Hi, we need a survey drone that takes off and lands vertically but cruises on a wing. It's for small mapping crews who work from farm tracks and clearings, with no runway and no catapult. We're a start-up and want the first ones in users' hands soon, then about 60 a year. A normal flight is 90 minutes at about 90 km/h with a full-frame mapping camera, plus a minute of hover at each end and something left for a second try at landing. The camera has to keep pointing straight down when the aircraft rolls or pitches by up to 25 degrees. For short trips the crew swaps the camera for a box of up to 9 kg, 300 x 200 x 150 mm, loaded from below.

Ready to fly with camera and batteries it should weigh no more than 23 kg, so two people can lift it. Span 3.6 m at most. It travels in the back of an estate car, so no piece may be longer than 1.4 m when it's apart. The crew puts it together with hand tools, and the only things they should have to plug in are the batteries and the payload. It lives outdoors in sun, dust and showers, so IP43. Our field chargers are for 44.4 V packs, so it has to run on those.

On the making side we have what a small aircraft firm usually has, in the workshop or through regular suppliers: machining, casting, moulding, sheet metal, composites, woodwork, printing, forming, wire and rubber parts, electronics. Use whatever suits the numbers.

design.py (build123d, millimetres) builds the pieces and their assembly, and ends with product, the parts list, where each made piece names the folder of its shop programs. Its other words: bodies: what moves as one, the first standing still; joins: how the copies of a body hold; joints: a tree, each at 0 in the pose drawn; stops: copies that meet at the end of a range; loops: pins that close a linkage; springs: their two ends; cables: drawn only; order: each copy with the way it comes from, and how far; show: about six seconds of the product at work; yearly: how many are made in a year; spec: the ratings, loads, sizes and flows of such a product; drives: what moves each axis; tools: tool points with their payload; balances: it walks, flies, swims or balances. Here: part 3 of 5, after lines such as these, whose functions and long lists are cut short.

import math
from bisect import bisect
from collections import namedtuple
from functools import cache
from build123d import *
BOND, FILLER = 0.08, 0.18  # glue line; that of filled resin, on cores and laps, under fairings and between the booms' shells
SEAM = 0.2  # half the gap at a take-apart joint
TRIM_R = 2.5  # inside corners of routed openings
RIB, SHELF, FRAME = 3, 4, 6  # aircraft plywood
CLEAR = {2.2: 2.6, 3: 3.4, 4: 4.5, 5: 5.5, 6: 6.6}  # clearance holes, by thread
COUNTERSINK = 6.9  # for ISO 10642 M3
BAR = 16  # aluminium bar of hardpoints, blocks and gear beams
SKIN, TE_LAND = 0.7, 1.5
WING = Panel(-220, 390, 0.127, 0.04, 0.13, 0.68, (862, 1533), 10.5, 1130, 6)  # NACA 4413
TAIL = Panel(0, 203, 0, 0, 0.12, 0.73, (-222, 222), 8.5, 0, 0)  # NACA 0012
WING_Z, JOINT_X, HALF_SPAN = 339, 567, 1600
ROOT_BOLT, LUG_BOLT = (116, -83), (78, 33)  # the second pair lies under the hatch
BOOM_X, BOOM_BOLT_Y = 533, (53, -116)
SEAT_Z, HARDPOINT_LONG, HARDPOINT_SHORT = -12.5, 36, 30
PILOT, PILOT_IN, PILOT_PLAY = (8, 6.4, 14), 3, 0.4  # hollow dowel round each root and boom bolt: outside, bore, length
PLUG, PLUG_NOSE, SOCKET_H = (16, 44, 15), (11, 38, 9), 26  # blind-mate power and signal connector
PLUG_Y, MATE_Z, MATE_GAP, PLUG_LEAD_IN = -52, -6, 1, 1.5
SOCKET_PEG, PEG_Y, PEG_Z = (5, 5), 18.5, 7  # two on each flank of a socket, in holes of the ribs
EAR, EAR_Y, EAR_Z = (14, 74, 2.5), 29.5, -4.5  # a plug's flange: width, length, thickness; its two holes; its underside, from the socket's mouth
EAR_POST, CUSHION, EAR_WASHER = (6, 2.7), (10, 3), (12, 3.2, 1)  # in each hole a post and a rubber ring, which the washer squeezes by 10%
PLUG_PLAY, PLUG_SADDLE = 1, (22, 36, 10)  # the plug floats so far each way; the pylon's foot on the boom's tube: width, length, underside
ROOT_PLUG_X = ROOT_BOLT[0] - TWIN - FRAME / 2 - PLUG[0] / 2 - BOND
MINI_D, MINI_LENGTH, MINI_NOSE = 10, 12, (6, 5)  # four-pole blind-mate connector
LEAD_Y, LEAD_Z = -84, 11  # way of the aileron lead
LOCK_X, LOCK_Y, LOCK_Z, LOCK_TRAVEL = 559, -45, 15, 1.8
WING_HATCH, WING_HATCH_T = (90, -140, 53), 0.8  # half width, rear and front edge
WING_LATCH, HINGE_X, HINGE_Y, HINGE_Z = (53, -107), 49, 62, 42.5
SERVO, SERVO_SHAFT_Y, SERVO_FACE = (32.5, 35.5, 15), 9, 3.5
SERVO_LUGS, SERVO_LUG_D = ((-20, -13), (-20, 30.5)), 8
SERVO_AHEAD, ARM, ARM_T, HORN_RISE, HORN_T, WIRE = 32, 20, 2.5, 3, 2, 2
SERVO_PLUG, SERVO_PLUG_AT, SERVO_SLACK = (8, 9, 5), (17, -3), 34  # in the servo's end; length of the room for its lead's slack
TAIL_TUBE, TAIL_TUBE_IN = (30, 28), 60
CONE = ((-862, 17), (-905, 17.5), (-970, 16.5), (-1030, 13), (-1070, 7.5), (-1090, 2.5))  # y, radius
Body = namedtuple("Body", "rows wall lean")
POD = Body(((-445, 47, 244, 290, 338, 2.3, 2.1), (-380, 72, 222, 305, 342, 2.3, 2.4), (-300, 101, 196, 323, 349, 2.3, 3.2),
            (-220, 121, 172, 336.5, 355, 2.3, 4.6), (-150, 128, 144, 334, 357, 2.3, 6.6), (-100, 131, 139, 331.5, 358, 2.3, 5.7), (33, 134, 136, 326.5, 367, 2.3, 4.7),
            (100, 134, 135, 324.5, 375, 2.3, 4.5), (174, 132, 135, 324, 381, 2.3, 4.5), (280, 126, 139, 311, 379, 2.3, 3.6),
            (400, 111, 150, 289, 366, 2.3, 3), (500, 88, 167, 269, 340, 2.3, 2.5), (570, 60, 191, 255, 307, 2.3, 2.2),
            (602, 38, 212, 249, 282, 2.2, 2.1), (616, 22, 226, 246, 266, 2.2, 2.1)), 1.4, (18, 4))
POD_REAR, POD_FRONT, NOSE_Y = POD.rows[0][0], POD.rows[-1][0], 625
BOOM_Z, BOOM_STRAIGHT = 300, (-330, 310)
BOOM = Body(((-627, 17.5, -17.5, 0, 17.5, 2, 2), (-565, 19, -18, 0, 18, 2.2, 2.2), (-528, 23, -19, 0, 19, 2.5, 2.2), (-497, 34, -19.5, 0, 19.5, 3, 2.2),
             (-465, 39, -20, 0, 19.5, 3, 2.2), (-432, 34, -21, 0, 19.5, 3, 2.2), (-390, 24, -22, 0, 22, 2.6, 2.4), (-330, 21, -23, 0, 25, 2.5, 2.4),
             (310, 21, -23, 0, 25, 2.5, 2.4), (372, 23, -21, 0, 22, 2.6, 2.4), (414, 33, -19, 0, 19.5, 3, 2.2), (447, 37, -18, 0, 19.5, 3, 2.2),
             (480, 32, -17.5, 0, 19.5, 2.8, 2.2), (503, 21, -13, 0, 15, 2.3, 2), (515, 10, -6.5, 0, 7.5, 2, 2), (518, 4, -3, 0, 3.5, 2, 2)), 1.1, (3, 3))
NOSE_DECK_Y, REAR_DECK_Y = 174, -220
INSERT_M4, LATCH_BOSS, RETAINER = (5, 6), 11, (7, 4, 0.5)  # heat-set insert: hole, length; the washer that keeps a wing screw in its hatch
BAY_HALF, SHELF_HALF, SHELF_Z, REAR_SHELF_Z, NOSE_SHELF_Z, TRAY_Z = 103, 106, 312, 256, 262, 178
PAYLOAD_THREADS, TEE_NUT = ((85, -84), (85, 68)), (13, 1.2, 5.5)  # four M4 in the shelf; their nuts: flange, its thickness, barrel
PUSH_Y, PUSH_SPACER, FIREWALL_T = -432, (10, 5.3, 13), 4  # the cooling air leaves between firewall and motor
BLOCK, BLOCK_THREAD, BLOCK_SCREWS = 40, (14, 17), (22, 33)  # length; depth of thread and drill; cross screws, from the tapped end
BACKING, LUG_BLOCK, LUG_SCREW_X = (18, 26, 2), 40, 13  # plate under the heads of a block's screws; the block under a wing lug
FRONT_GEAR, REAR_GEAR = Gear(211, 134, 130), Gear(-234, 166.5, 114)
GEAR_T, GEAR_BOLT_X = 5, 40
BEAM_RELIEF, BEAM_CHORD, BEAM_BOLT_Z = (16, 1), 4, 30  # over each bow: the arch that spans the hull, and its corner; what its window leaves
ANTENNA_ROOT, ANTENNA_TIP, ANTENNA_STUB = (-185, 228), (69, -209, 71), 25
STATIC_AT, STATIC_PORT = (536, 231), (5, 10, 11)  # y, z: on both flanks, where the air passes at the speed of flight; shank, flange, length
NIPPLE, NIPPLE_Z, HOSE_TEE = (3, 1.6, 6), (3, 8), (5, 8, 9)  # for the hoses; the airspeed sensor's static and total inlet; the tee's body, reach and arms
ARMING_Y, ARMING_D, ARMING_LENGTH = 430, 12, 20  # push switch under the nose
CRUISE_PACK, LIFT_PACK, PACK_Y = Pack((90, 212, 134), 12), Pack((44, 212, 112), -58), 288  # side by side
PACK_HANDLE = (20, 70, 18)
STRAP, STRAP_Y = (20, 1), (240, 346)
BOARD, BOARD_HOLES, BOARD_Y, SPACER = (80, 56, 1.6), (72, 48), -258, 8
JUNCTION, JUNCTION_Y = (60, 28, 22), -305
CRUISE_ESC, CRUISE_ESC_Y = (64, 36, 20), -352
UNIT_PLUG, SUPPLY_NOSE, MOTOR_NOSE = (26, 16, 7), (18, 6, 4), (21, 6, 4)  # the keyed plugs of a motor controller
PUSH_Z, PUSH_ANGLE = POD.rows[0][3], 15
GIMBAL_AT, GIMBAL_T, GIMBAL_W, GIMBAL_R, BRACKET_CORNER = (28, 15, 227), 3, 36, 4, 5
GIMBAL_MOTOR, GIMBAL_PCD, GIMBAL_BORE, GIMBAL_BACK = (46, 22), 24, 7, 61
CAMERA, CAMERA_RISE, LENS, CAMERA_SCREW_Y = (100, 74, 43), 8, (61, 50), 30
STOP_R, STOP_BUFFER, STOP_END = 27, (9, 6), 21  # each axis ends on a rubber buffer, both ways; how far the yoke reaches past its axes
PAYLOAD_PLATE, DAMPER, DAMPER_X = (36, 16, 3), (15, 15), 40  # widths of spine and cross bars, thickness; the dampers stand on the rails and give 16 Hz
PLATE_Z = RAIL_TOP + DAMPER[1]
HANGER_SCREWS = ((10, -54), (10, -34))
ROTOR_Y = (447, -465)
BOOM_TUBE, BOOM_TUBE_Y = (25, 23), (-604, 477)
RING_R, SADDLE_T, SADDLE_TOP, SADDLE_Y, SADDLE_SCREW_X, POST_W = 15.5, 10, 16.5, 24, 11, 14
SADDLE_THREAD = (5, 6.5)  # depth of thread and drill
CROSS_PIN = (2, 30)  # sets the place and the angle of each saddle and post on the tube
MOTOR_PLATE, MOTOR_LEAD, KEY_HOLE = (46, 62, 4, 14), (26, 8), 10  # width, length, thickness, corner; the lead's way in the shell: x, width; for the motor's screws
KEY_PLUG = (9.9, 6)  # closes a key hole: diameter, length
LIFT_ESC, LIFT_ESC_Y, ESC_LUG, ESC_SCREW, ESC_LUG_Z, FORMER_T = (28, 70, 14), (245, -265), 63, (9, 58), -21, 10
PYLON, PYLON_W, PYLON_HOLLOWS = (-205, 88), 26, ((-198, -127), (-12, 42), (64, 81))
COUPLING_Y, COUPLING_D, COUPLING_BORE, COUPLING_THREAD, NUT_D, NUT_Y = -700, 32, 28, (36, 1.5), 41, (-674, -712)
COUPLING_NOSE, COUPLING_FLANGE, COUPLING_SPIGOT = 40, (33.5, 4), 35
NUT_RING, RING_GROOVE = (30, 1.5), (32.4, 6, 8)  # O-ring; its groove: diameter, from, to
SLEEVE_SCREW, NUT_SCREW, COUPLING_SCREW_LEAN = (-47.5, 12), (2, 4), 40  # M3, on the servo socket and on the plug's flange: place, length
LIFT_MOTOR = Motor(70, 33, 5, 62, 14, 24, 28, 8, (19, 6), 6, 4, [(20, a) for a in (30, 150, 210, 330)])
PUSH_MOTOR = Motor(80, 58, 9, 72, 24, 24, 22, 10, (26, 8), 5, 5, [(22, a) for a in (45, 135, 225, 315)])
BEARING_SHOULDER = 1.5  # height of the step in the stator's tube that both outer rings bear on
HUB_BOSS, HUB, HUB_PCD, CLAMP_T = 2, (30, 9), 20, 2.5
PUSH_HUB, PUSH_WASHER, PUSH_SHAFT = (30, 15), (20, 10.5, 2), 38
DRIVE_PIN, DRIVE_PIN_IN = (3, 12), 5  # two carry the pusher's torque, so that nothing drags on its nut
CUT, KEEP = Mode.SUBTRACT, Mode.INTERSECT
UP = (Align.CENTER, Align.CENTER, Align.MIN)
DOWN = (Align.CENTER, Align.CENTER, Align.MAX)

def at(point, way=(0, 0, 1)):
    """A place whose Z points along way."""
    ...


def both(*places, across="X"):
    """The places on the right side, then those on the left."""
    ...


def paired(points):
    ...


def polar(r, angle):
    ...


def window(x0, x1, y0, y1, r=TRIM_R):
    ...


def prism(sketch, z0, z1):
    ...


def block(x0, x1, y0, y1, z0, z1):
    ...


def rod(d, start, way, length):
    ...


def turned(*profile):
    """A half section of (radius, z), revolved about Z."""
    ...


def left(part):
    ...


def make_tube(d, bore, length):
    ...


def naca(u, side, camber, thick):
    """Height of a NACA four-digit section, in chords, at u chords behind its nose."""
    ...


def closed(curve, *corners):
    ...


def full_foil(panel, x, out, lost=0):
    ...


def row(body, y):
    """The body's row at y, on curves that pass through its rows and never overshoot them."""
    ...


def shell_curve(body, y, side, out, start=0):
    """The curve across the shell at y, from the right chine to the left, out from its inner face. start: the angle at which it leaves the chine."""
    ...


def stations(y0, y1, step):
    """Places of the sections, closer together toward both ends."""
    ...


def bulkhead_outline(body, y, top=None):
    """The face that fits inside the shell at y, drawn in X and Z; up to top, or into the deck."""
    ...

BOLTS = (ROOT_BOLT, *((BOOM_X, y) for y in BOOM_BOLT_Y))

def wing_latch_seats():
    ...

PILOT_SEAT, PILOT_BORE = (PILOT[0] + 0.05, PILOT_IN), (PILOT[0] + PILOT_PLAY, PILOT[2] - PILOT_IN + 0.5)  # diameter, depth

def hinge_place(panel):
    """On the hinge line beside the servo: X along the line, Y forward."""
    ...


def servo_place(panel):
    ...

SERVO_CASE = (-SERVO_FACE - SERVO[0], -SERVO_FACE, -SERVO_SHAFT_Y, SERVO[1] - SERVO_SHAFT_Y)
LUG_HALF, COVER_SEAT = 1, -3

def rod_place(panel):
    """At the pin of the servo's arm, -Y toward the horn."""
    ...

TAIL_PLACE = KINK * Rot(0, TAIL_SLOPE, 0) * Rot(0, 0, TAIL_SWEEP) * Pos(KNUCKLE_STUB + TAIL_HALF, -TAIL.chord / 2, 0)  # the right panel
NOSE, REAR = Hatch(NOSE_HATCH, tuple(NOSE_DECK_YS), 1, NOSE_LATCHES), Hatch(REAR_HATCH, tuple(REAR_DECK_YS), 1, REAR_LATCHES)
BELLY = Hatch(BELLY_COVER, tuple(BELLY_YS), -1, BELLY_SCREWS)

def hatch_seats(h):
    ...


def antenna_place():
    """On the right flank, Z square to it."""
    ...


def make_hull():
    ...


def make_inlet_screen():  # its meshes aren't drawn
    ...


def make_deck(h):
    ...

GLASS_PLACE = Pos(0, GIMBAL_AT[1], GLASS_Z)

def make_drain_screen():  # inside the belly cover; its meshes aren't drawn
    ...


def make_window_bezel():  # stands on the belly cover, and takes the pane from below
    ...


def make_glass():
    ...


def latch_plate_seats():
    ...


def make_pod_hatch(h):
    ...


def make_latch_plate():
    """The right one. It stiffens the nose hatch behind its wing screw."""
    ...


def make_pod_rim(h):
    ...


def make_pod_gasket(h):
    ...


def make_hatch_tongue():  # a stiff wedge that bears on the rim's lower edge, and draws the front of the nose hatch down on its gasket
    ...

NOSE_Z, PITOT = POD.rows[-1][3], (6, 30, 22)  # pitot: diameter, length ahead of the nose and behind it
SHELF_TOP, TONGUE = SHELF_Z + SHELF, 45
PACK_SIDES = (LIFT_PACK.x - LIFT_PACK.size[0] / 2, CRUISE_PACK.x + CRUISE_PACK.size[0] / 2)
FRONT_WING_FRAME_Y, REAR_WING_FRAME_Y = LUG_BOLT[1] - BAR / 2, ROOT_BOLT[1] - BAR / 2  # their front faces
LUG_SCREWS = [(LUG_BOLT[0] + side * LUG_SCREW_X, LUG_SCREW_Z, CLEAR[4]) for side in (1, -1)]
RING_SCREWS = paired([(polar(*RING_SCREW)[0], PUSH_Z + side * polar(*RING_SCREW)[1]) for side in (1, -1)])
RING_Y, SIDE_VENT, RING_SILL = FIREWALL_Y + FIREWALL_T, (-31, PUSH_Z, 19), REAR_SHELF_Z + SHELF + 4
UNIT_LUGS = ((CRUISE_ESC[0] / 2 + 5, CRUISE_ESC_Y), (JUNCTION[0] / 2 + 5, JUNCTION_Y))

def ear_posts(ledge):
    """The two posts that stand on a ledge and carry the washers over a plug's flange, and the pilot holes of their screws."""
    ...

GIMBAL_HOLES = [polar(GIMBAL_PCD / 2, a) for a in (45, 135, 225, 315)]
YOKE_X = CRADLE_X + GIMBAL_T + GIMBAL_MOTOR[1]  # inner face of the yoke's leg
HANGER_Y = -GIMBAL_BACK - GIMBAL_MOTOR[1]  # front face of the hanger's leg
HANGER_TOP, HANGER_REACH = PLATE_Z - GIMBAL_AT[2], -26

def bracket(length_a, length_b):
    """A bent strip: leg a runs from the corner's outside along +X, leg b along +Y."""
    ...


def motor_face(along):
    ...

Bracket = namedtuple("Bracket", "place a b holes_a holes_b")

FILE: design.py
HANGER = Bracket(Location(Plane((0, HANGER_Y - GIMBAL_T, HANGER_TOP), (0, 1, 0), (-1, 0, 0))), HANGER_REACH - HANGER_Y + GIMBAL_T, HANGER_TOP + GIMBAL_W / 2,
                 [(y - HANGER_Y + GIMBAL_T, x, CLEAR[3]) for x, y in paired(HANGER_SCREWS)], [*motor_face(HANGER_TOP), (HANGER_TOP - STOP_R, 0, CLEAR[3])])
YOKE = Bracket(Location(Plane((YOKE_X + GIMBAL_T, -GIMBAL_BACK, 0), (-1, 0, 0), (0, 0, -1))), YOKE_X + GIMBAL_T + STOP_END, GIMBAL_BACK + STOP_END, motor_face(YOKE_X + GIMBAL_T), motor_face(GIMBAL_BACK))


def make_bracket(b):
    with BuildPart() as p:
        add(bracket(b.a, b.b))
        add([rod(d, (x, 0, z), (0, 1, 0), GIMBAL_T) for x, z, d in b.holes_a], mode=CUT)
        add([rod(d, (0, y, z), (1, 0, 0), GIMBAL_T) for y, z, d in b.holes_b], mode=CUT)
    return p.part


def make_camera_cradle():
    """Z runs from the pitch motor's face toward the camera. An ear carries the pitch stop."""
    with BuildPart() as p:
        with BuildSketch():
            SlotOverall(2 * CAMERA_SCREW_Y + 12, 30)
            SlotCenterPoint((0, STOP_R / 2), (0, STOP_R), 14)
            Circle(GIMBAL_BORE / 2, mode=CUT)
            with Locations((CAMERA_SCREW_Y, 0), (-CAMERA_SCREW_Y, 0), (0, STOP_R)):
                Circle(CLEAR[3] / 2, mode=CUT)
        extrude(amount=GIMBAL_T)
        with Locations(*[(u, v, GIMBAL_T) for u, v in GIMBAL_HOLES]):
            CounterSinkHole(CLEAR[3] / 2, COUNTERSINK / 2, counter_sink_angle=90)
    return p.part


# ======================================================================== booms

BOOM_LOFTS = (stations(BOOM.rows[0][0], BOOM_STRAIGHT[0], 12), list(BOOM_STRAIGHT), stations(BOOM_STRAIGHT[1], BOOM.rows[-1][0], 10))
POST_TOP = WING_Z + SEAT_Z - BOOM_Z
MOTOR_Z = SADDLE_TOP + MOTOR_PLATE[2]
FORMER_Y = [y + side * ESC_SCREW[1] for y in LIFT_ESC_Y for side in (1, -1)]
MOTOR_HOLES = [polar(r, a) for r, a in LIFT_MOTOR.holes]
KEY_HOLES = [(u, y + v) for y in ROTOR_Y for u, v in MOTOR_HOLES]
SADDLE_YS = [y + side * SADDLE_Y for y in ROTOR_Y for side in (1, -1)]
BOOM_LAP_HALF, BOOM_LAP_Y = (FORMER_Y[1] - FORMER_Y[2] - FORMER_T) / 2 - 3, (FORMER_Y[1] + FORMER_Y[2]) / 2


def boom_section(y, side, out):
    return shell_curve(BOOM, BOOM_STRAIGHT[0] + 1 if y in BOOM_STRAIGHT else y, side, out).moved(Pos(0, y - BOOM_STRAIGHT[0] - 1 if y in BOOM_STRAIGHT else 0, 0))


def boom_openings(side):
    around = lambda y, w, l, r=TRIM_R: window(-w / 2, w / 2, y - l / 2, y + l / 2, r)
    if side > 0:
        lead_way = lambda y: window(0, MOTOR_LEAD[0] + MOTOR_LEAD[1] / 2, y - MOTOR_LEAD[1] / 2, y + MOTOR_LEAD[1] / 2, 3.5)
        return [*(around(y, MOTOR_PLATE[0] + 1, MOTOR_PLATE[1] + 1, MOTOR_PLATE[3] + 0.5) + lead_way(y) for y in ROTOR_Y),
                *(around(y, POST_W + 2, POST_W + 2) for y in BOOM_BOLT_Y), around(PLUG_Y, PLUG_SADDLE[0] + 1, PLUG[1] + 2 * PLUG_PLAY)]
    return [around(y, LIFT_ESC[0] + 2, 2 * ESC_LUG + 1) for y in LIFT_ESC_Y]


def make_boom_shell(side):
    nose = BOOM.rows[-1][0]
    with BuildPart() as p:
        for ys in BOOM_LOFTS:
            add(Solid.make_loft([closed(boom_section(y, side, BOOM.wall)) for y in ys]))
        add(Solid.extrude(Face(closed(boom_section(nose, side, BOOM.wall))), (0, BOOM.wall, 0)))
        for ys in BOOM_LOFTS:
            add(Solid.make_loft([closed(boom_section(y, side, 0)) for y in ys]), mode=CUT)
        add([prism(o, -40, 40) for o in boom_openings(side)], mode=CUT)
        add([rod(KEY_HOLE, (x, y, 0), (0, 0, -1), 40) for x, y in KEY_HOLES], mode=CUT) if side < 0 else None
        Box(100, 1400, FILLER, mode=CUT)
    return p.part


def ring_outline(top, neck):
    """A collar for the boom's tube, with a head neck wide that reaches up to top."""
    with BuildSketch() as s:
        Circle(RING_R)
        add(window(-neck / 2, neck / 2, 0, top, 0))
        if neck < 2 * RING_R:
            fillet(s.vertices().filter_by(lambda v: 0 < v.Y < top), 3.5)
    return s.sketch


def pin_hole(along=0):
    return rod(CROSS_PIN[0] + 0.05, (-RING_R - 1, 0, along), (1, 0, 0), 2 * RING_R + 2)


def make_boom_tube(size, ends):  # from its rear end
    with BuildPart() as p:
        add(make_tube(*size, ends[1] - ends[0]))
        add([pin_hole(y - ends[0]) for y in (*SADDLE_YS, *BOOM_BOLT_Y) if ends[0] < y < ends[1]], mode=CUT)
    return p.part


def make_motor_saddle():
    with BuildPart() as p:
        add(prism(ring_outline(SADDLE_TOP, 2 * RING_R), -SADDLE_T / 2, SADDLE_T / 2))
        Hole(BOOM_TUBE[0] / 2 + 0.05)
        add(pin_hole(), mode=CUT)
        add([rod(d, (side * SADDLE_SCREW_X, SADDLE_TOP, 0), (0, -1, 0), depth) for side in (1, -1) for d, depth in zip((3, 2.5), SADDLE_THREAD)], mode=CUT)
    return p.part


def make_boom_post():
    with BuildPart() as p:
        add(prism(ring_outline(POST_TOP, POST_W), -POST_W / 2, POST_W / 2))
        Hole(BOOM_TUBE[0] / 2 + 0.05)
        add(pin_hole(), mode=CUT)
        add([rod(d, (0, POST_TOP, 0), (0, -1, 0), depth) for d, depth in ((6, POST_TOP), PILOT_SEAT)], mode=CUT)
    return p.part


PLATE_SCREWS = paired([(SADDLE_SCREW_X, side * SADDLE_Y) for side in (1, -1)])


def make_motor_plate():
    w, l, t, r = MOTOR_PLATE
    with BuildPart() as p:
        with BuildSketch():
            RectangleRounded(w, l, r)
            Circle(12, mode=CUT)
            with Locations(*MOTOR_HOLES):
                Circle(CLEAR[LIFT_MOTOR.screw] / 2, mode=CUT)
        extrude(amount=t)
        with Locations(*[(x, y, t) for x, y in PLATE_SCREWS]):
            CounterSinkHole(CLEAR[3] / 2, COUNTERSINK / 2, counter_sink_angle=90)
    return p.part


def make_boom_former():
    """Ties tube and shells together, leaves a cable way on each side and carries one end of a motor controller."""
    with BuildPart() as p:
        with BuildSketch(Plane.XZ):
            add(bulkhead_outline(BOOM, 0))
            for side in (1, -1):
                Polygon((0, 0), *((side * x, z) for x, z in (polar(40, -22), polar(40, 25), polar(40, 69))), align=None, mode=CUT)
            Circle(BOOM_TUBE[0] / 2 + 2)
            add(window(-ESC_SCREW[0] - 3, ESC_SCREW[0] + 3, ESC_LUG_Z, -BOOM_TUBE[0] / 2, 0))
            Circle(BOOM_TUBE[0] / 2 + 0.1, mode=CUT)
            add(window(-30, 30, -40, ESC_LUG_Z, 0), mode=CUT)
        extrude(amount=FORMER_T / 2, both=True)
        add([rod(2.3, (side * ESC_SCREW[0], 0, ESC_LUG_Z), (0, 0, 1), 8.5) for side in (1, -1)], mode=CUT)
    return p.part


def make_key_plug():
    r, length = KEY_PLUG[0] / 2, KEY_PLUG[1]
    return turned((0, 0), (r, 0), (r, length), (0, length))


def make_controller_rail():
    """Under the lower shell, beside a lift controller. It closes the gap that the shell's curve leaves over the flange."""
    half = LIFT_ESC[0] / 2
    with BuildPart() as p:
        add(block(half + 0.3, half + 4, -ESC_LUG, ESC_LUG, ESC_LUG_Z - 2, -10))
        add(Solid.make_loft([closed(boom_section(y, -1, BOOM.wall + FILLER)) for y in BOOM_STRAIGHT]), mode=CUT)
    return p.part


def make_pylon():
    """Fills the gap between boom and wing. The boom's plug lies on two ledges in it, and a foot under them is bonded to the tube."""
    (foot_w, foot_l, foot_z), mouth = PLUG_SADDLE, WING_Z + MATE_Z - BOOM_Z
    ledge = Pos(0, PLUG_Y, mouth + EAR_Z)
    posts, pilots = ear_posts(ledge)
    wing = Solid.extrude(Face(full_foil(WING, BOOM_X - PYLON_W / 2, SKIN + 0.5)), (2 * PYLON_W, 0, 0)).moved(Pos(-BOOM_X - PYLON_W / 2, 0, WING_Z - BOOM_Z))
    with BuildPart() as p:
        with BuildSketch(Plane.XY.offset(15)):
            with Locations((0, sum(PYLON) / 2)):
                SlotOverall(PYLON[1] - PYLON[0], PYLON_W, rotation=90)
        extrude(amount=WING_Z - BOOM_Z - 15)
        add(wing, mode=CUT)
        add(Solid.make_loft([closed(boom_section(y, 1, BOOM.wall + 0.3)) for y in BOOM_STRAIGHT]), mode=CUT)
        for y in BOOM_BOLT_Y:
            with Locations((0, y)):
                Box(POST_W + 0.2, POST_W + 0.2, 100, mode=CUT)
            with Locations((0, y, POST_TOP - 0.2)):
                Box(BAR + 1, BAR + 1, 20, align=UP, mode=CUT)
        add(block(-foot_w / 2, foot_w / 2, PLUG_Y - foot_l / 2, PLUG_Y + foot_l / 2, foot_z, mouth + EAR_Z))
        add(rod(BOOM_TUBE[0] + 2 * BOND, (0, PYLON[0], 0), (0, 1, 0), PYLON[1] - PYLON[0]), mode=CUT)
        with Locations((0, PLUG_Y, mouth - MATE_GAP - PLUG[2] - 0.5)):
            Box(*(size + 2 * PLUG_PLAY for size in PLUG[:2]), 40, align=UP, mode=CUT)
        with Locations(ledge):
            Box(*(size + 2 * PLUG_PLAY for size in EAR[:2]), 20, align=UP, mode=CUT)
        add(posts)
        add(pilots, mode=CUT)
        add([prism(window(1.5 - PYLON_W / 2, PYLON_W / 2 - 1.5, y0, y1, 8), 0, 50) for y0, y1 in PYLON_HOLLOWS], mode=CUT)
    return p.part


# The tail coupling. Z points aft from the joint face.
SHELL_END, TUBE_END = COUPLING_Y - BOOM.rows[0][0] + SEAM, COUPLING_Y - BOOM_TUBE_Y[0]
SOCKET_END, THREAD_LENGTH, LEAD_HOLE = TUBE_END - COUPLING_SPIGOT, 20, (TUBE_END + 11, 8)
SPIGOT_R, THREAD_R = BOOM_TUBE[1] / 2 - 0.05, COUPLING_THREAD[0] / 2
SOCKET_OUTSIDE = ((SPIGOT_R - 0.5, SOCKET_END), (SPIGOT_R, SOCKET_END + 0.5), (SPIGOT_R, TUBE_END), (BOOM_TUBE[0] / 2, TUBE_END), (BOOM_TUBE[0] / 2, SHELL_END), (COUPLING_D / 2, SHELL_END),
                  (COUPLING_D / 2, -THREAD_LENGTH), (THREAD_R, -THREAD_LENGTH), (THREAD_R, -1), (THREAD_R - 1, 0))
SOCKET_INSIDE = ((COUPLING_BORE / 2 + 0.8, 0), (COUPLING_BORE / 2, -0.8), (COUPLING_BORE / 2, -COUPLING_NOSE - 0.4), (MINI_D / 2 + 0.05, -COUPLING_NOSE - 0.4), (MINI_D / 2 + 0.05, -COUPLING_NOSE - 12), (10, -COUPLING_NOSE - 12), (10, SOCKET_END))
PLUG_END, NOSE_R, TAIL_SPIGOT_R = COUPLING_FLANGE[1] + COUPLING_SPIGOT, COUPLING_BORE / 2 - 0.03, TAIL_TUBE[1] / 2 - 0.05
PLUG_OUTSIDE = ((NOSE_R - 1, -COUPLING_NOSE), (NOSE_R, 1 - COUPLING_NOSE), (NOSE_R, 0), (COUPLING_FLANGE[0] / 2, 0), (COUPLING_FLANGE[0] / 2, COUPLING_FLANGE[1]), (TAIL_SPIGOT_R, COUPLING_FLANGE[1]),
                (TAIL_SPIGOT_R, PLUG_END - 0.5), (TAIL_SPIGOT_R - 0.5, PLUG_END))
PLUG_INSIDE = ((12.5, PLUG_END), (12.5, 7 - COUPLING_NOSE), (MINI_D / 2 + 0.05, 7 - COUPLING_NOSE), (MINI_D / 2 + 0.05, -COUPLING_NOSE))

TAIL_TUBE_LENGTH = COUPLING_Y - COUPLING_FLANGE[1] - CONE[0][0] + TAIL_TUBE_IN
NUT_MOUTH, NUT_END = COUPLING_Y - NUT_Y[0], COUPLING_Y - NUT_Y[1]
NUT_OUTSIDE = ((NUT_D / 2 - 1, NUT_MOUTH), (NUT_D / 2, NUT_MOUTH + 1), (NUT_D / 2, NUT_END - 4), (NUT_D / 2 - 3, NUT_END))
NUT_LIP = TAIL_TUBE[0] / 2 + 0.2
NUT_INSIDE = ((NUT_LIP, NUT_END), (NUT_LIP, COUPLING_FLANGE[1]), (THREAD_R + 0.2, COUPLING_FLANGE[1]), (THREAD_R + 0.2, 0), (THREAD_R, 0), (THREAD_R, NUT_MOUTH))


def make_coupling_socket():
    with BuildPart() as p:
        add(turned(*SOCKET_OUTSIDE, *SOCKET_INSIDE))
        add(rod(LEAD_HOLE[1], (0, 0, LEAD_HOLE[0]), (1, 0, 0), 20), mode=CUT)  # for the servo lead
        add(rod(3, (0, 0, SLEEVE_SCREW[0]), (0, 1, 0), 20), mode=CUT)
    return p.part


def make_coupling_plug():
    return turned(*PLUG_OUTSIDE, *PLUG_INSIDE)


def make_coupling_nut():
    groove_d, near, far = RING_GROOVE
    with BuildPart() as p:
        add(turned(*NUT_OUTSIDE, *NUT_INSIDE))
        add(rod(groove_d, (0, 0, near), (0, 0, 1), far - near), mode=CUT)
        add(rod(3, (0, 0, NUT_SCREW[0]), (0, 1, 0), 25), mode=CUT)
    return p.part


def make_nut_ring():  # drags on the tail tube, so that the nut can't shake loose
    inside, cord = NUT_RING
    with BuildPart() as p:
        Torus((inside + cord) / 2, cord / 2)
    return p.part


# ======================================================================== bought units

def core_span(m):
    low = (m.h + m.base - 4 - m.core_h) / 2
    return low, low + m.core_h


def bearing_z(m):
    return 2.5, m.h - 5 - m.bearing[1]


def make_stator(m):
    """Base, bearing tube and slotted core of an outrunner. The base bears on Z = 0. A shoulder between the two bearings takes the thrust."""
    (low, high), (near, far), (d, w) = core_span(m), bearing_z(m), m.bearing
    with BuildPart() as p:
        add(turned((0, 0), (m.d / 2 - 4, 0), (m.d / 2 - 1, m.base - 1), (m.d / 2 - 1, m.base), (m.bearing[0] / 2 + 2.5, m.base), (m.bearing[0] / 2 + 2.5, m.h - 5), (0, m.h - 5)))
        with BuildSketch(Plane.XY.offset(low)):
            Circle(m.core_d / 2 - 10)
            with PolarLocations(m.core_d / 2 - 6, m.slots):
                Rectangle(11.8, 2.6)
            with PolarLocations(m.core_d / 4 + m.bearing[0] / 4 - 3.75, 6):
                Circle((m.core_d - m.bearing[0]) / 4 - 7, mode=CUT)
        extrude(amount=m.core_h)
        add(turned((0, 0), (d / 2, 0), (d / 2, near + w), (d / 2 - BEARING_SHOULDER, near + w), (d / 2 - BEARING_SHOULDER, far), (d / 2, far), (d / 2, m.h), (0, m.h)), mode=CUT)
        add([rod(m.screw, (*polar(r, a), 0), (0, 0, 1), m.base) for r, a in m.holes], mode=CUT)
    return p.part


def make_winding(m):  # a coil round each tooth, joined by the ring of end turns
    low, high = core_span(m)
    with BuildPart() as p:
        with Locations((0, 0, (low + high) / 2)):
            with PolarLocations(m.core_d / 2 - 5.7, m.slots):
                Box(8, 5, m.core_h + 4)
                Box(9, 2.6, m.core_h, mode=CUT)
        add(make_tube(m.core_d - 16, m.core_d - 19.6, 1.5).moved(Pos(0, 0, high + 0.2)))
    return p.part


def make_motor_bearing(m):
    (d, w), r = m.bearing, m.shaft / 2 + 0.03
    a, b = r + 1.6, d / 2 - 1.6
    return turned((r, 0), (a, 0), (a, 0.5), (b, 0.5), (b, 0), (d / 2, 0), (d / 2, w), (b, w), (b, w - 0.5), (a, w - 0.5), (a, w), (r, w))


def make_rotor(m):
    """Spoked bell with its magnets, on a shaft with a circlip under the lower bearing."""
    low, high = core_span(m)
    r, top, (near, far) = m.d / 2, m.h + HUB_BOSS, bearing_z(m)
    with BuildPart() as p:
        add(turned((0, near - 1), (m.shaft / 2 + 1.2, near - 1), (m.shaft / 2 + 1.2, near - 0.05), (m.shaft / 2, near - 0.05), (m.shaft / 2, m.h - 4.95), (m.shaft / 2 + 1.2, m.h - 4.95),
                   (m.shaft / 2 + 1.2, m.h - 4), (r - 1.8, m.h - 4), (r - 1.8, m.base + 1), (r, m.base + 1), (r, m.h - 3), (r - 3, m.h), (HUB[0] / 2, m.h), (HUB[0] / 2, top), (0, top)))
        with Locations((0, 0, (low + high) / 2)):
            with PolarLocations(r - 2.5, m.magnets):
                Box(2, 5.5, m.core_h)
        with BuildSketch(Plane.XY.offset(m.h - 4)) as vents:
            Circle(r - 5)
            Circle(HUB[0] / 2 + 1.5, mode=CUT)
            with PolarLocations(r / 2, m.spokes, 90 - PUSH_ANGLE * (m == PUSH_MOTOR)):
                Rectangle(r, 5, mode=CUT)
            fillet(vents.vertices(), 2)
        extrude(amount=4, mode=CUT)
        if m == PUSH_MOTOR:
            add(rod(m.shaft, (0, 0, top), (0, 0, 1), PUSH_SHAFT - HUB_BOSS))
            add([rod(DRIVE_PIN[0], (u, v, top), (0, 0, -1), DRIVE_PIN_IN) for u, v in DRIVE_PINS], mode=CUT)
        else:
            add(rod(m.shaft - 0.05, (0, 0, top), (0, 0, 1), 4))
            with Locations(*[(u, v, top) for u, v in HUB_HOLES]):
                Hole(1.5, HUB_BOSS + 4)
    return p.part


HUB_HOLES = tuple(polar(HUB_PCD / 2, a) for a in (45, 135, 225, 315))
PIN_HOLES = ((0, HUB_PCD / 2), (0, -HUB_PCD / 2))  # in the pusher, along its blades
DRIVE_PINS = tuple(polar(side * HUB_PCD / 2, -PUSH_ANGLE) for side in (1, -1))


def blade_section(r, width, angle, thick, lead, rise):
    """Across a blade that points along +Y and turns counter-clockwise about Z."""
    shares = [(k / 6) ** 2 for k in range(7)]
    point = lambda u, side: (width * u - lead, 0, width * naca(u, side, 0.04, thick) + side * 0.3 * u)
    curve = Edge.make_spline([Vector(p) for p in [*(point(u, -1) for u in shares[:0:-1]), *(point(u, 1) for u in shares)]], parameters=list(range(13)))
    return closed(curve).moved(Pos(0, r, rise) * Rot(0, angle, 0))


@cache
def make_propeller(rows, hub, bore, holes, hole_d=CLEAR[3]):
    blade = Solid.make_loft([blade_section(*row(Body(rows, 0, 0), r)) for r in stations(rows[0][0], rows[-1][0], 18)]).moved(Pos(0, 0, hub[1] / 2 - 0.5))
    with BuildPart() as p:
        Cylinder(hub[0] / 2, hub[1], align=UP)
        add([blade, blade.moved(Rot(0, 0, 180))])
        add([rod(d, (x, y, 0), (0, 0, 1), hub[1]) for x, y, d in [(0, 0, bore + 0.05), *((u, v, hole_d) for u, v in holes)]], mode=CUT)
    return p.part


def make_propeller_clamp():
    with BuildPart() as p:
        with BuildSketch():
            Circle(HUB[0] / 2 - 0.5)
            Circle(4, mode=CUT)
            with Locations(*HUB_HOLES):
                Circle(CLEAR[3] / 2, mode=CUT)
        extrude(amount=CLAMP_T)
    return p.part


def make_servo_case():
    x0, x1, y0, y1 = SERVO_CASE
    with BuildPart() as p:
        add(block(x0, x1, y0, y1, -SERVO[2] / 2, SERVO[2] / 2))
        fillet(p.edges().filter_by(Axis.X), 1.5)
        with Locations(*SERVO_LUGS):
            Box(SERVO_LUG_D, SERVO_LUG_D + 0.2, 2 * LUG_HALF)
            Hole(1.3)
        add(rod(5.06, (x1, 0, 0), (-1, 0, 0), 8), mode=CUT)
        add([plug_nose(SERVO_NOSE, True).moved(servo_socket(side)) for side in (1, -1)], mode=CUT)
    return p.part


SERVO_NOSE = (6, 4, 3)


def servo_socket(side=1):
    """A servo has one on each side, as it may lie either way up."""
    return Pos(SERVO_CASE[0], SERVO_PLUG_AT[0], side * SERVO_PLUG_AT[1]) * Rot(0, 0, 90)


def plug_nose(size, socket=False):
    """Reaches from Y = 0 toward -Y. A socket grips it, and two cut corners key it."""
    w, l, h = size[0] - 0.04 * socket, size[1] + 0.5 * socket, size[2] - 0.04 * socket
    with BuildPart() as p:
        Box(w, l, h, align=(Align.CENTER, Align.MAX, Align.CENTER))
        chamfer(p.edges().filter_by(Axis.Y).group_by(Axis.X)[-1], 1)
    return p.part


def make_lead_plug(size, nose):
    with BuildPart() as p:
        Box(*size, align=(Align.CENTER, Align.MIN, Align.CENTER))
        fillet(p.edges().filter_by(Axis.Y), 1)
        add(plug_nose(nose))
    return p.part


def make_servo_arm():
    with BuildPart() as p:
        with BuildSketch(Plane.YZ):
            Polygon((-4, 0), (-3, -ARM), (3, -ARM), (4, 0), align=None)
            Circle(4)
            with Locations((0, -ARM)):
                Circle(3)
                Circle(WIRE / 2 + 0.05, mode=CUT)
        extrude(amount=ARM_T / 2, both=True)
        add(rod(5, (0, 0, 0), (-1, 0, 0), SERVO_FACE + 7.9))
    return p.part


def make_gimbal_motor(rotor):
    """The stator bears on Z = 0; the rotor's face is at the motor's height. Leads pass through the hollow shaft."""
    (d, h), split, bore = GIMBAL_MOTOR, 7, GIMBAL_BORE / 2
    with BuildPart() as p:
        if rotor:
            add(turned((bore, 2.1), (5.97, 2.1), (5.97, split + 0.4), (d / 2, split + 0.4), (d / 2, h - 1), (d / 2 - 1, h), (bore, h)))
        else:
            add(turned((bore, 0), (d / 2 - 1, 0), (d / 2, 1), (d / 2, split), (6, split), (6, 2), (bore, 2)))
        add([rod(3, (u, v, h - 6 if rotor else 0), (0, 0, 1), 6) for u, v in GIMBAL_HOLES], mode=CUT)
    return p.part


def make_camera():
    with BuildPart() as p:
        with Locations((0, 0, CAMERA_RISE)):
            Box(*CAMERA)
        fillet(p.edges().filter_by(Axis.X), 4)
        add(turned((0, 0), (LENS[0] / 2, 0), (LENS[0] / 2, 2 - LENS[1]), (LENS[0] / 2 - 2, -LENS[1]), (20, -LENS[1]), (16, 4 - LENS[1]), (0, 2 - LENS[1])))
        add([rod(3, (CAMERA[0] / 2, side * CAMERA_SCREW_Y, 0), (-1, 0, 0), 6) for side in (1, -1)], mode=CUT)
    return p.part


def make_case(w, l, h, r=2):
    """A plain unit that stands on Z = 0."""
    with BuildPart() as p:
        Box(w, l, h, align=UP)
        fillet(p.edges().filter_by(Axis.Z), r)
    return p.part


def make_autopilot():
    with BuildPart() as p:
        add(make_case(94, 44, 14, 4))
        add(make_case(38, 38, 31, 5))  # the damped, heated sensor block
        with Locations((0, 0, 14)):
            with GridLocations(66, 13, 2, 3):
                Box(16, 6, 4, mode=CUT)
        add(plug_nose(SERVO_NOSE, True).moved(Pos(*PAYLOAD_PORTS[1])), mode=CUT)
    return p.part


def make_payload_regulator():
    with BuildPart() as p:
        add(make_case(*PAYLOAD_REGULATOR.size))
        add(plug_nose(SERVO_NOSE, True).moved(Pos(*PAYLOAD_PORTS[0])), mode=CUT)
    return p.part


def finned(w, l, h):
    with BuildPart() as p:
        add(make_case(w, l, h))
        with Locations((0, 0, h)):
            with GridLocations(4, 0, int(w // 4) - 1, 1):
                Box(2, l, 5, mode=CUT)
    return p.part


LIFT_SOCKETS = [Rot(0, 0, turn) * Pos(0, LIFT_ESC[1] / 2, -4) for turn in (0, 180)]  # supply, motor
CRUISE_SOCKETS = [Rot(0, 0, turn) * Pos(0, CRUISE_ESC[0] / 2, 10) for turn in (-90, 90)]


def controller_sockets(places):
    return [plug_nose(nose, True).moved(place) for nose, place in zip((SUPPLY_NOSE, MOTOR_NOSE), places)]


def make_lift_controller():
    """Z points down from the face of its flange, through the heat sink. The flange covers both plugs."""
    w, l, h = LIFT_ESC
    with BuildPart() as p:
        add(finned(w, l, h).moved(Pos(0, 0, 6 - h)))
        add(make_case(w, 2 * ESC_LUG, 2))
        with GridLocations(2 * ESC_SCREW[0], 2 * ESC_SCREW[1], 2, 2):
            Hole(1.6)
        add(controller_sockets(LIFT_SOCKETS), mode=CUT)
    return p.part


def with_lugs(body, width, hollows=()):
    with BuildPart() as p:
        add(body)
        add(make_case(width + 20, 14, 2))
        with GridLocations(width + 10, 0, 2, 1):
            Hole(CLEAR[3] / 2)
        add(hollows, mode=CUT) if hollows else None
    return p.part


def make_cruise_controller():
    return with_lugs(finned(*CRUISE_ESC), CRUISE_ESC[0], controller_sockets(CRUISE_SOCKETS))


def make_junction():  # the cable lugs are stacked on two studs under its cover
    return with_lugs(make_case(*JUNCTION, 6), JUNCTION[0])


def make_power_socket():
    """Its mouth is on Z = 0. Its pegs lie in holes of the ribs."""
    d, length = SOCKET_PEG
    with BuildPart() as p:
        Box(*PLUG[:2], SOCKET_H, align=UP)
        with BuildSketch(Plane.YZ):
            with Locations((PEG_Y, PEG_Z), (-PEG_Y, PEG_Z)):
                Circle(d / 2)
        extrude(amount=PLUG[0] / 2 + length, both=True)
        add(make_case(*(size + 0.3 for size in PLUG_NOSE), 3), mode=CUT)
    return p.part


def make_power_plug():
    """It stops short of the socket's mouth, so that the bolts never load the housings. Its flange is caught between a ledge and two washers."""
    with BuildPart() as p:
        with Locations((0, 0, -MATE_GAP)):
            Box(*PLUG, align=DOWN)
            add(make_case(*PLUG_NOSE, 3))
        chamfer(p.edges().group_by(Axis.Z)[-1], PLUG_LEAD_IN)
        with BuildSketch(Plane.XY.offset(EAR_Z)):
            SlotOverall(EAR[1], EAR[0], rotation=90)
            with Locations((0, EAR_Y), (0, -EAR_Y)):
                Circle(CUSHION[0] / 2, mode=CUT)
        extrude(amount=EAR[2])
    return p.part


def make_mini_connector(socket):
    r, (nose_d, nose) = MINI_D / 2, MINI_NOSE
    if socket:
        return turned((0, nose + 1), (nose_d / 2 + 0.1, nose + 1), (nose_d / 2 + 0.1, SEAM), (r, SEAM), (r, MINI_LENGTH), (0, MINI_LENGTH))
    return turned((0, -MINI_LENGTH), (r, -MINI_LENGTH), (r, -SEAM), (nose_d / 2, -SEAM), (nose_d / 2, nose - 0.5), (nose_d / 2 - 0.5, nose), (0, nose))


def make_battery_connector(nose, socket):
    """Mates on Y = 0; the socket lies behind. The plug has a ribbed grip."""
    w, l, h = BATTERY_SOCKET.size
    with BuildPart() as p:
        if socket:
            Box(w, l, h, align=(Align.CENTER, Align.MAX, Align.CENTER))
            add(plug_nose(nose, True), mode=CUT)
        else:
            add(make_lead_plug((w, BATTERY_GRIP, h), nose))
            with Locations((0, BATTERY_GRIP - 10)):
                with GridLocations(w, 5, 2, 3):
                    Cylinder(1.5, h, mode=CUT)
    return p.part


def make_cruise_battery():
    (w, l, h), top = PACK_HANDLE, CRUISE_PACK.size[2]
    with BuildPart() as p:
        add(make_case(*CRUISE_PACK.size, 5))
        with BuildSketch(Plane.YZ):
            add(window(-l / 2, l / 2, top - 20, top + h, 12))
            add(window(1.5 - l / 2, l / 2 - 1.5, top - 18, top + h - 1.5, 10.5), mode=CUT)
        extrude(amount=w / 2, both=True)
    return p.part


def make_antenna():
    tip, elbow = (antenna_place().inverse() * Pos(ANTENNA_TIP)).position, Vector(0, 0, ANTENNA_STUB)
    with BuildPart() as p:
        add(turned((0, -8), (3, -8), (3, 0), (6, 0), (6, ANTENNA_STUB), (0, ANTENNA_STUB)))
        with Locations(elbow):
            Sphere(7)
        add(Solid.make_cone(6.5, 4, (tip - elbow).length, Plane(elbow, z_dir=tip - elbow)))
    return p.part


def make_arming_switch():
    r = ARMING_D / 2 - 0.05
    return turned((0, -ARMING_LENGTH), (r, -ARMING_LENGTH), (r, 0.1), (r + 1.5, 0.1), (r + 1, 1.5), (r - 1.5, 1.5), (r - 1.5, 2.5), (0, 2.5))


def make_pitot():
    """Takes the total pressure only: the air stands nearly still so close to the nose."""
    d, ahead, behind = PITOT
    with BuildPart() as p:
        add(turned((0, -behind), (d / 2, -behind), (d / 2, ahead - 4), (1.5, ahead), (0, ahead)))
        Hole(1)
    return p.part


def make_static_port():  # its face lies flush in the hull, on Z = 0
    (shank, flange, length), r, inside = STATIC_PORT, NIPPLE[0] / 2, POD.wall + 0.15
    return turned((0.5, 0), (shank / 2, 0), (shank / 2, -inside), (flange / 2, -inside), (flange / 2, -inside - 1), (r, -inside - 1), (r, -length), (0.5, -length))


def make_airspeed_sensor():
    with BuildPart() as p:
        add(make_case(*AIRSPEED.size))
        add([make_tube(*NIPPLE).moved(at((0, AIRSPEED.size[1] / 2, z), (0, 1, 0))) for z in NIPPLE_Z])
    return p.part


def make_hose_tee():  # joins both ports, so that a sideslip cancels; its mouth is on Y = 0
    (d, reach, arm), (nipple, bore, length) = HOSE_TEE, NIPPLE
    with BuildPart() as p:
        add([rod(d, (0, 0, 0), (0, 1, 0), reach + d / 2), rod(nipple, (-arm, reach, 0), (1, 0, 0), 2 * arm)])
        add([rod(nipple - 0.04, (0, 0, 0), (0, 1, 0), length + 0.5), rod(bore - 0.4, (0, 0, 0), (0, 1, 0), reach), rod(bore, (-arm, reach, 0), (1, 0, 0), 2 * arm)], mode=CUT)
    return p.part


def make_strap():
    (near, far), (low, high) = PACK_SIDES, (pack.size[2] + SHELF for pack in (LIFT_PACK, CRUISE_PACK))
    with BuildSketch() as inside:
        Polygon((near, 0), (far, 0), (far, high), (far - CRUISE_PACK.size[0], high), (near, low), align=None)
    with BuildPart() as p:
        with BuildSketch(Plane.XZ):
            offset(inside.sketch, STRAP[1])
            add(inside.sketch, mode=CUT)
        extrude(amount=STRAP[0] / 2, both=True)
    return p.part


def make_spacer(length):
    with BuildPart() as p:
        with BuildSketch():
            RegularPolygon(2.75, 6, major_radius=False)
            Circle(1.5, mode=CUT)
        extrude(amount=length)
    return p.part


def make_buffer():
    d, h = STOP_BUFFER
    return turned((0, -6), (1.5, -6), (1.5, 0), (d / 2, 0), (d / 2, h - 1), (d / 2 - 1, h), (0, h))


def make_tee_nut():  # its prongs aren't drawn
    flange, t, barrel = TEE_NUT
    return turned((2, 0.3 - SHELF), (barrel / 2, 0.3 - SHELF), (barrel / 2, 0), (flange / 2, 0), (flange / 2, t), (2, t))


def make_pilot():
    r, bore, length = PILOT[0] / 2, PILOT[1] / 2, PILOT[2]
    return turned((bore, 0), (r, 0), (r, length - 1), (r - 0.5, length), (bore, length))


def make_damper():
    d, h = DAMPER
    return turned((2, 0), (d / 2, 0), (d / 2, 2), (d / 2 - 1.5, h / 2), (d / 2, h - 2), (d / 2, h), (2, h), (2, h - 6), (0, h - 6), (0, 6), (2, 6))


def make_gnss():
    d, h = GNSS
    return turned((0, 0), (d / 2, 0), (d / 2, h - 5), (d / 2 - 6, h), (0, h))


# ======================================================================== fasteners: the origin is under the head

def make_insert():
    return turned((2, 0), (2, -INSERT_M4[1]), (INSERT_M4[0] / 2, -INSERT_M4[1]), (INSERT_M4[0] / 2, 0))


def make_keeper():
    return turned((WIRE / 2, 1.3), (WIRE / 2, 0.8), (1.8, 0), (3.5, 0), (3.5, 0.3), (2, 0.3))


def cap_screw(d, length):  # ISO 4762
    head = {3: 5.5, 4: 7, 5: 8.5, 6: 10}[d] / 2
    with BuildPart() as p:
        add(turned((0, -length), (d / 2, -length), (d / 2, 0), (head, 0), (head, 0.9 * d), (head - 0.1 * d, d), (0, d)))
        with BuildSketch(Plane.XY.offset(d)):
            RegularPolygon({3: 2.5, 4: 3, 5: 4, 6: 5}[d] / 2, 6, major_radius=False)
        extrude(amount=-0.55 * d, mode=CUT)
    return p.part


def button_screw(d, length):  # ISO 7380
    head = {3: 5.7, 4: 7.6, 5: 9.5, 6: 10.5}[d] / 2
    return turned((0, -length), (d / 2, -length), (d / 2, 0), (head, 0), (head, 0.08 * d), (0.9 * head, 0.22 * d), (0.4 * head, 0.55 * d), (0, 0.55 * d))


def countersunk_screw(length):  # ISO 10642 M3
    return turned((0, -length), (1.5, -length), (1.5, -1.86), (3.36, 0), (0, 0))


def tapping_screw(d, length):
    return turned((0, -length), (d / 2, 0.8 * d - length), (d / 2, 0), (0.95 * d, 0), (0.95 * d, 0.48 * d), (0.64 * d, 0.83 * d), (0, 0.83 * d))


def lock_nut(d):  # ISO 7040
    flats, h, top = {3: (5.5, 2.4, 4), 5: (8, 4.7, 6.2), 10: (16, 8.4, 11.4)}[d]
    with BuildPart() as p:
        with BuildSketch():
            RegularPolygon(flats / 2, 6, major_radius=False)
        extrude(amount=h)
        with Locations((0, 0, h)):
            Cone(0.47 * flats, 0.4 * flats, top - h, align=UP)
        Hole(d / 2)
    return p.part


def thin_nut():  # ISO 4035 M6
    with BuildPart() as p:
        with BuildSketch():
            RegularPolygon(5, 6, major_radius=False)
            Circle(3, mode=CUT)
        extrude(amount=3.2)
    return p.part


def dowel(d, length):  # ISO 2338
    return turned((0, 0), (0.4 * d, 0), (d / 2, 0.1 * d), (d / 2, length - 0.1 * d), (0.4 * d, length), (0, length))


WING_SCREW = 10


def wing_screw():  # M4
    with BuildPart() as p:
        add(turned((0, -WING_SCREW), (2, -WING_SCREW), (2, 0), (4.5, 0), (4.5, 1.5), (3, 3), (0, 3)))
        with BuildSketch(Plane.XZ):
            Polygon((-3, 1), (3, 1), (8, 5), (7, 8), (4, 8), (0, 4), (-4, 8), (-7, 8), (-8, 5), align=None)
        extrude(amount=0.8, both=True)
    return p.part


# ======================================================================== where the copies stand. Right comes before left, front before rear

HERE, WING_AT = Location(), Pos(0, 0, WING_Z)
BOOMS, TAILS = [Pos(side * BOOM_X, 0, BOOM_Z) for side in (1, -1)], both(TAIL_PLACE)
AFT, FORWARD, SPANWISE, FLIPPED = Rot(90, 0, 0), Rot(-90, 0, 0), Rot(0, 90, 0), Rot(0, 180, 0)  # where they turn a piece's Z


def on_wing(*places, across="X"):
    return both(*(WING_AT * p for p in places), across=across)


def on_each(frames, *places):
    return [f * p for f in frames for p in places]


def on_surfaces(places, across="X"):
    """For both ailerons, then both ruddervators."""
    return [*on_wing(*places(WING), across=across), *on_each(TAILS, *places(TAIL))]


def points(xy, z=0):
    return [Pos(x, y, z) for x, y in xy]


def spar(tube, x):
    return Pos(x, tube.y, tube.z) * SPANWISE


def carbon(tube, length):
    return make_tube(*tube[:2], length)


INBOARD, OUTBOARD = JOINT_X - SEAM, JOINT_X + SEAM
JOINER_LENGTH, REAR_STUB = 492, 292
LOCKS = on_wing(Pos(LOCK_X, LOCK_Y, LOCK_Z), across="Y")
HINGES = on_wing(Pos(HINGE_X, 0, 0))
WING_LEADS = on_wing(at((JOINT_X, LEAD_Y, LEAD_Z), (-1, 0, 0)))
WING_PLUGS = [*on_wing(Pos(ROOT_PLUG_X, PLUG_Y, MATE_Z)), *on_wing(Pos(BOOM_X, PLUG_Y, MATE_Z))]
EARS = on_each(WING_PLUGS, *points(((0, EAR_Y), (0, -EAR_Y)), EAR_Z))
LONG_HARDPOINTS, SHORT_HARDPOINTS = on_wing(*points(BOLTS[:2], SEAT_Z)), on_wing(*points(BOLTS[2:], SEAT_Z))
LONG_CUPS, SHORT_CUPS = on_each(LONG_HARDPOINTS, Pos(0, 0, HARDPOINT_LONG)), on_each(SHORT_HARDPOINTS, Pos(0, 0, HARDPOINT_SHORT))
SERVOS = on_surfaces(lambda panel: [servo_place(panel)])
RODS = on_surfaces(lambda panel: [rod_place(panel)], "Z")
FLAP_HINGES = on_surfaces(lambda panel: [hinge_place(panel)])

LIFT_MOTORS = on_each(BOOMS, *(Pos(0, y, MOTOR_Z) for y in ROTOR_Y))
LIFT_HUBS = on_each(LIFT_MOTORS, Pos(0, 0, LIFT_MOTOR.h + HUB_BOSS))
COUPLINGS = on_each(BOOMS, Pos(0, COUPLING_Y, 0) * AFT)
CONTROLLERS = [*on_each(BOOMS, *(Pos(0, y, ESC_LUG_Z) * Rot(0, 0, turn) * FLIPPED for y, turn in zip(LIFT_ESC_Y, (0, 180)))), Pos(0, CRUISE_ESC_Y, REAR_SHELF_Z + SHELF)]
CONTROLLER_PLUGS = [[*on_each(CONTROLLERS[:4], lift), CONTROLLERS[4] * cruise] for lift, cruise in zip(LIFT_SOCKETS, CRUISE_SOCKETS)]
LEANING = [place * Rot(0, 0, side * COUPLING_SCREW_LEAN) for place, side in zip(COUPLINGS, (1, -1))]  # the nuts' screws lean inboard
PUSHER = Pos(0, PUSH_Y, PUSH_Z) * AFT
PUSH_HUB_END = PUSH_MOTOR.h + HUB_BOSS + PUSH_HUB[1]

LUG_BLOCKS, ROOT_BLOCKS = both(Pos(*LUG_BOLT, WING_Z)), both(Pos(*ROOT_BOLT, WING_Z + SEAT_Z))
GEAR_BEAMS = [Pos(0, gear.y, gear.top) for gear in (FRONT_GEAR, REAR_GEAR)]
BEAM_HEADS, BEAM_NUTS = (on_each(GEAR_BEAMS, *both(at((GEAR_BOLT_X, side * (BAR / 2 + FRAME), BEAM_BOLT_Z), (0, side, 0)))) for side in (1, -1))
BLOCK_BACKS = on_each(ROOT_BLOCKS, Pos(0, -BAR / 2 - FRAME - BACKING[2] / 2, 0))
DOUBLER_Y = FRONT_WING_FRAME_Y - FRAME - BACKING[2] / 2
BLOCK_SCREW_SEATS = [*(at((side * x, DOUBLER_Y - BACKING[2] / 2, z), (0, -1, 0)) for side in (1, -1) for x, z, _ in LUG_SCREWS),
                     *(p * at((0, -BACKING[2] / 2, -s), (0, -1, 0)) for p in BLOCK_BACKS for s in BLOCK_SCREWS)]
PILOTS = [*on_each(ROOT_BLOCKS, Pos(0, 0, -PILOT_IN)), *on_each(BOOMS, *(Pos(0, y, POST_TOP - PILOT_IN) for y in BOOM_BOLT_Y))]
RING_SEATS = [Pos(x, RING_Y, z) * AFT for x, z in RING_SCREWS]
BOARD_POSTS = on_each([Pos(0, BOARD_Y, REAR_SHELF_Z)], *points(paired([(BOARD_HOLES[0] / 2, side * BOARD_HOLES[1] / 2) for side in (1, -1)])))
CRUISE_LUGS, JUNCTION_LUGS = (both(Pos(*lug, REAR_SHELF_Z)) for lug in UNIT_LUGS)
HATCH_SEATS = [*on_each([WING_AT], *wing_latch_seats()), *hatch_seats(NOSE), *hatch_seats(REAR), *hatch_seats(BELLY)]
ANTENNAS = both(antenna_place(), across="Y")
HATCH_WALLS = [WING_HATCH_T] * 2 + [POD.wall] * 10

PLATFORM = Pos(GIMBAL_AT)
ROLL_MOTOR, PITCH_MOTOR = PLATFORM * Pos(0, HANGER_Y, 0) * FORWARD, PLATFORM * Location(Plane((YOKE_X, 0, 0), (0, 1, 0), (-1, 0, 0)))
CRADLE = PITCH_MOTOR * Pos(0, 0, GIMBAL_MOTOR[1])
STOP_POSTS = [ROLL_MOTOR * Pos(0, -STOP_R, 0), CRADLE * Pos(0, STOP_R, 0) * FLIPPED]
PITOT_PLACE = Pos(0, NOSE_Y, NOSE_Z) * FORWARD

Unit = namedtuple("Unit", "size x y z")
NOSE_SHELF_TOP, REAR_SHELF_TOP = NOSE_SHELF_Z + SHELF, REAR_SHELF_Z + SHELF
AUTOPILOT_Y, GNSS, GNSS_Y = -48, (66, 16), 460
REGULATOR, TAP_FUSE = Unit((30, 44, 12), 17, -192, SHELF_TOP), Unit((12, 26, 14), 54, -250, REAR_SHELF_TOP)
SERVO_REGULATOR, PAYLOAD_REGULATOR, RADIO, RECEIVER = (Unit(size, x, REGULATOR.y, SHELF_Z - size[2])  # under the shelf, behind the payload bay
                                                       for size, x in ((REGULATOR.size, -24), (REGULATOR.size, 86), ((60, 44, 16), 34), ((26, 44, 12), -58)))
AIRSPEED = Unit((24, 16, 10), 0, 508, NOSE_SHELF_TOP)
CURRENT_SENSOR, GIMBAL_DRIVER = Unit((16, 30, 12), 76, -256, REAR_SHELF_TOP), Unit((40, 40, 8), GIMBAL_AT[0], 53, PLATE_Z + PAYLOAD_PLATE[2])
BATTERY_SOCKET, BATTERY_GRIP = Unit((40, 20, 16), 35, NOSE_DECK_Y + FRAME + 10, 337), 32  # high on the bulkhead; the plugs pull forward, under the open hatch
CRUISE_KEY, LIFT_KEY = (24, 9, 13), (34, 9, 10)  # the plugs' noses: one is too high and the other too wide for the wrong socket
BATTERY_MATES = both(Pos(BATTERY_SOCKET.x, BATTERY_SOCKET.y + BATTERY_SOCKET.size[1] / 2, BATTERY_SOCKET.z + BATTERY_SOCKET.size[2] / 2))
PAYLOAD_PORTS = ((0, PAYLOAD_REGULATOR.size[1] / 2, PAYLOAD_REGULATOR.size[2] - 3.5), (-4, 22, 8))  # in the fronts of the payload's regulator and the autopilot
PAYLOAD_MATES = [Pos(*PAYLOAD_REGULATOR[1:]) * Pos(*PAYLOAD_PORTS[0]), Pos(0, AUTOPILOT_Y, SHELF_TOP) * Pos(*PAYLOAD_PORTS[1])]


def stuck(unit, side=1):
    return Pos(side * unit.x, unit.y, unit.z) * make_case(*unit.size)


def each(places, piece):
    return [p * piece for p in places]


if __name__ == "__main__":
    assembly = Compound(children=[
        # pod
        HERE * make_hull(),  # Hull-1

        HERE * make_inlet_screen(),  # Inlet screen-1
        HERE * make_deck(NOSE),  # Nose deck-1
        HERE * make_deck(REAR),  # Rear deck-1
        HERE * make_pod_hatch(NOSE),  # Nose hatch-1
        HERE * make_pod_hatch(REAR),  # Rear hatch-1
        HERE * make_pod_hatch(BELLY),  # Belly cover-1
        GLASS_PLACE * make_window_bezel(),  # Window bezel-1
        GLASS_PLACE * make_glass(),  # Camera window-1
        HERE * make_drain_screen(),  # Drain screen-1
        HERE * make_pod_rim(NOSE),  # Nose hatch rim-1
        HERE * make_pod_rim(REAR),  # Rear hatch rim-1
        HERE * make_pod_rim(BELLY),  # Belly rim-1
        HERE * make_pod_gasket(NOSE),  # Nose hatch gasket-1
        HERE * make_pod_gasket(REAR),  # Rear hatch gasket-1
        HERE * make_hatch_tongue(),  # Hatch tongue-1
        HERE * make_latch_plate(),  # Right latch plate-1
        HERE * left(make_latch_plate()),  # Left latch plate-1
        *each(latch_plate_seats(), tapping_screw(2.2, 6.5)),  # Latch plate screw
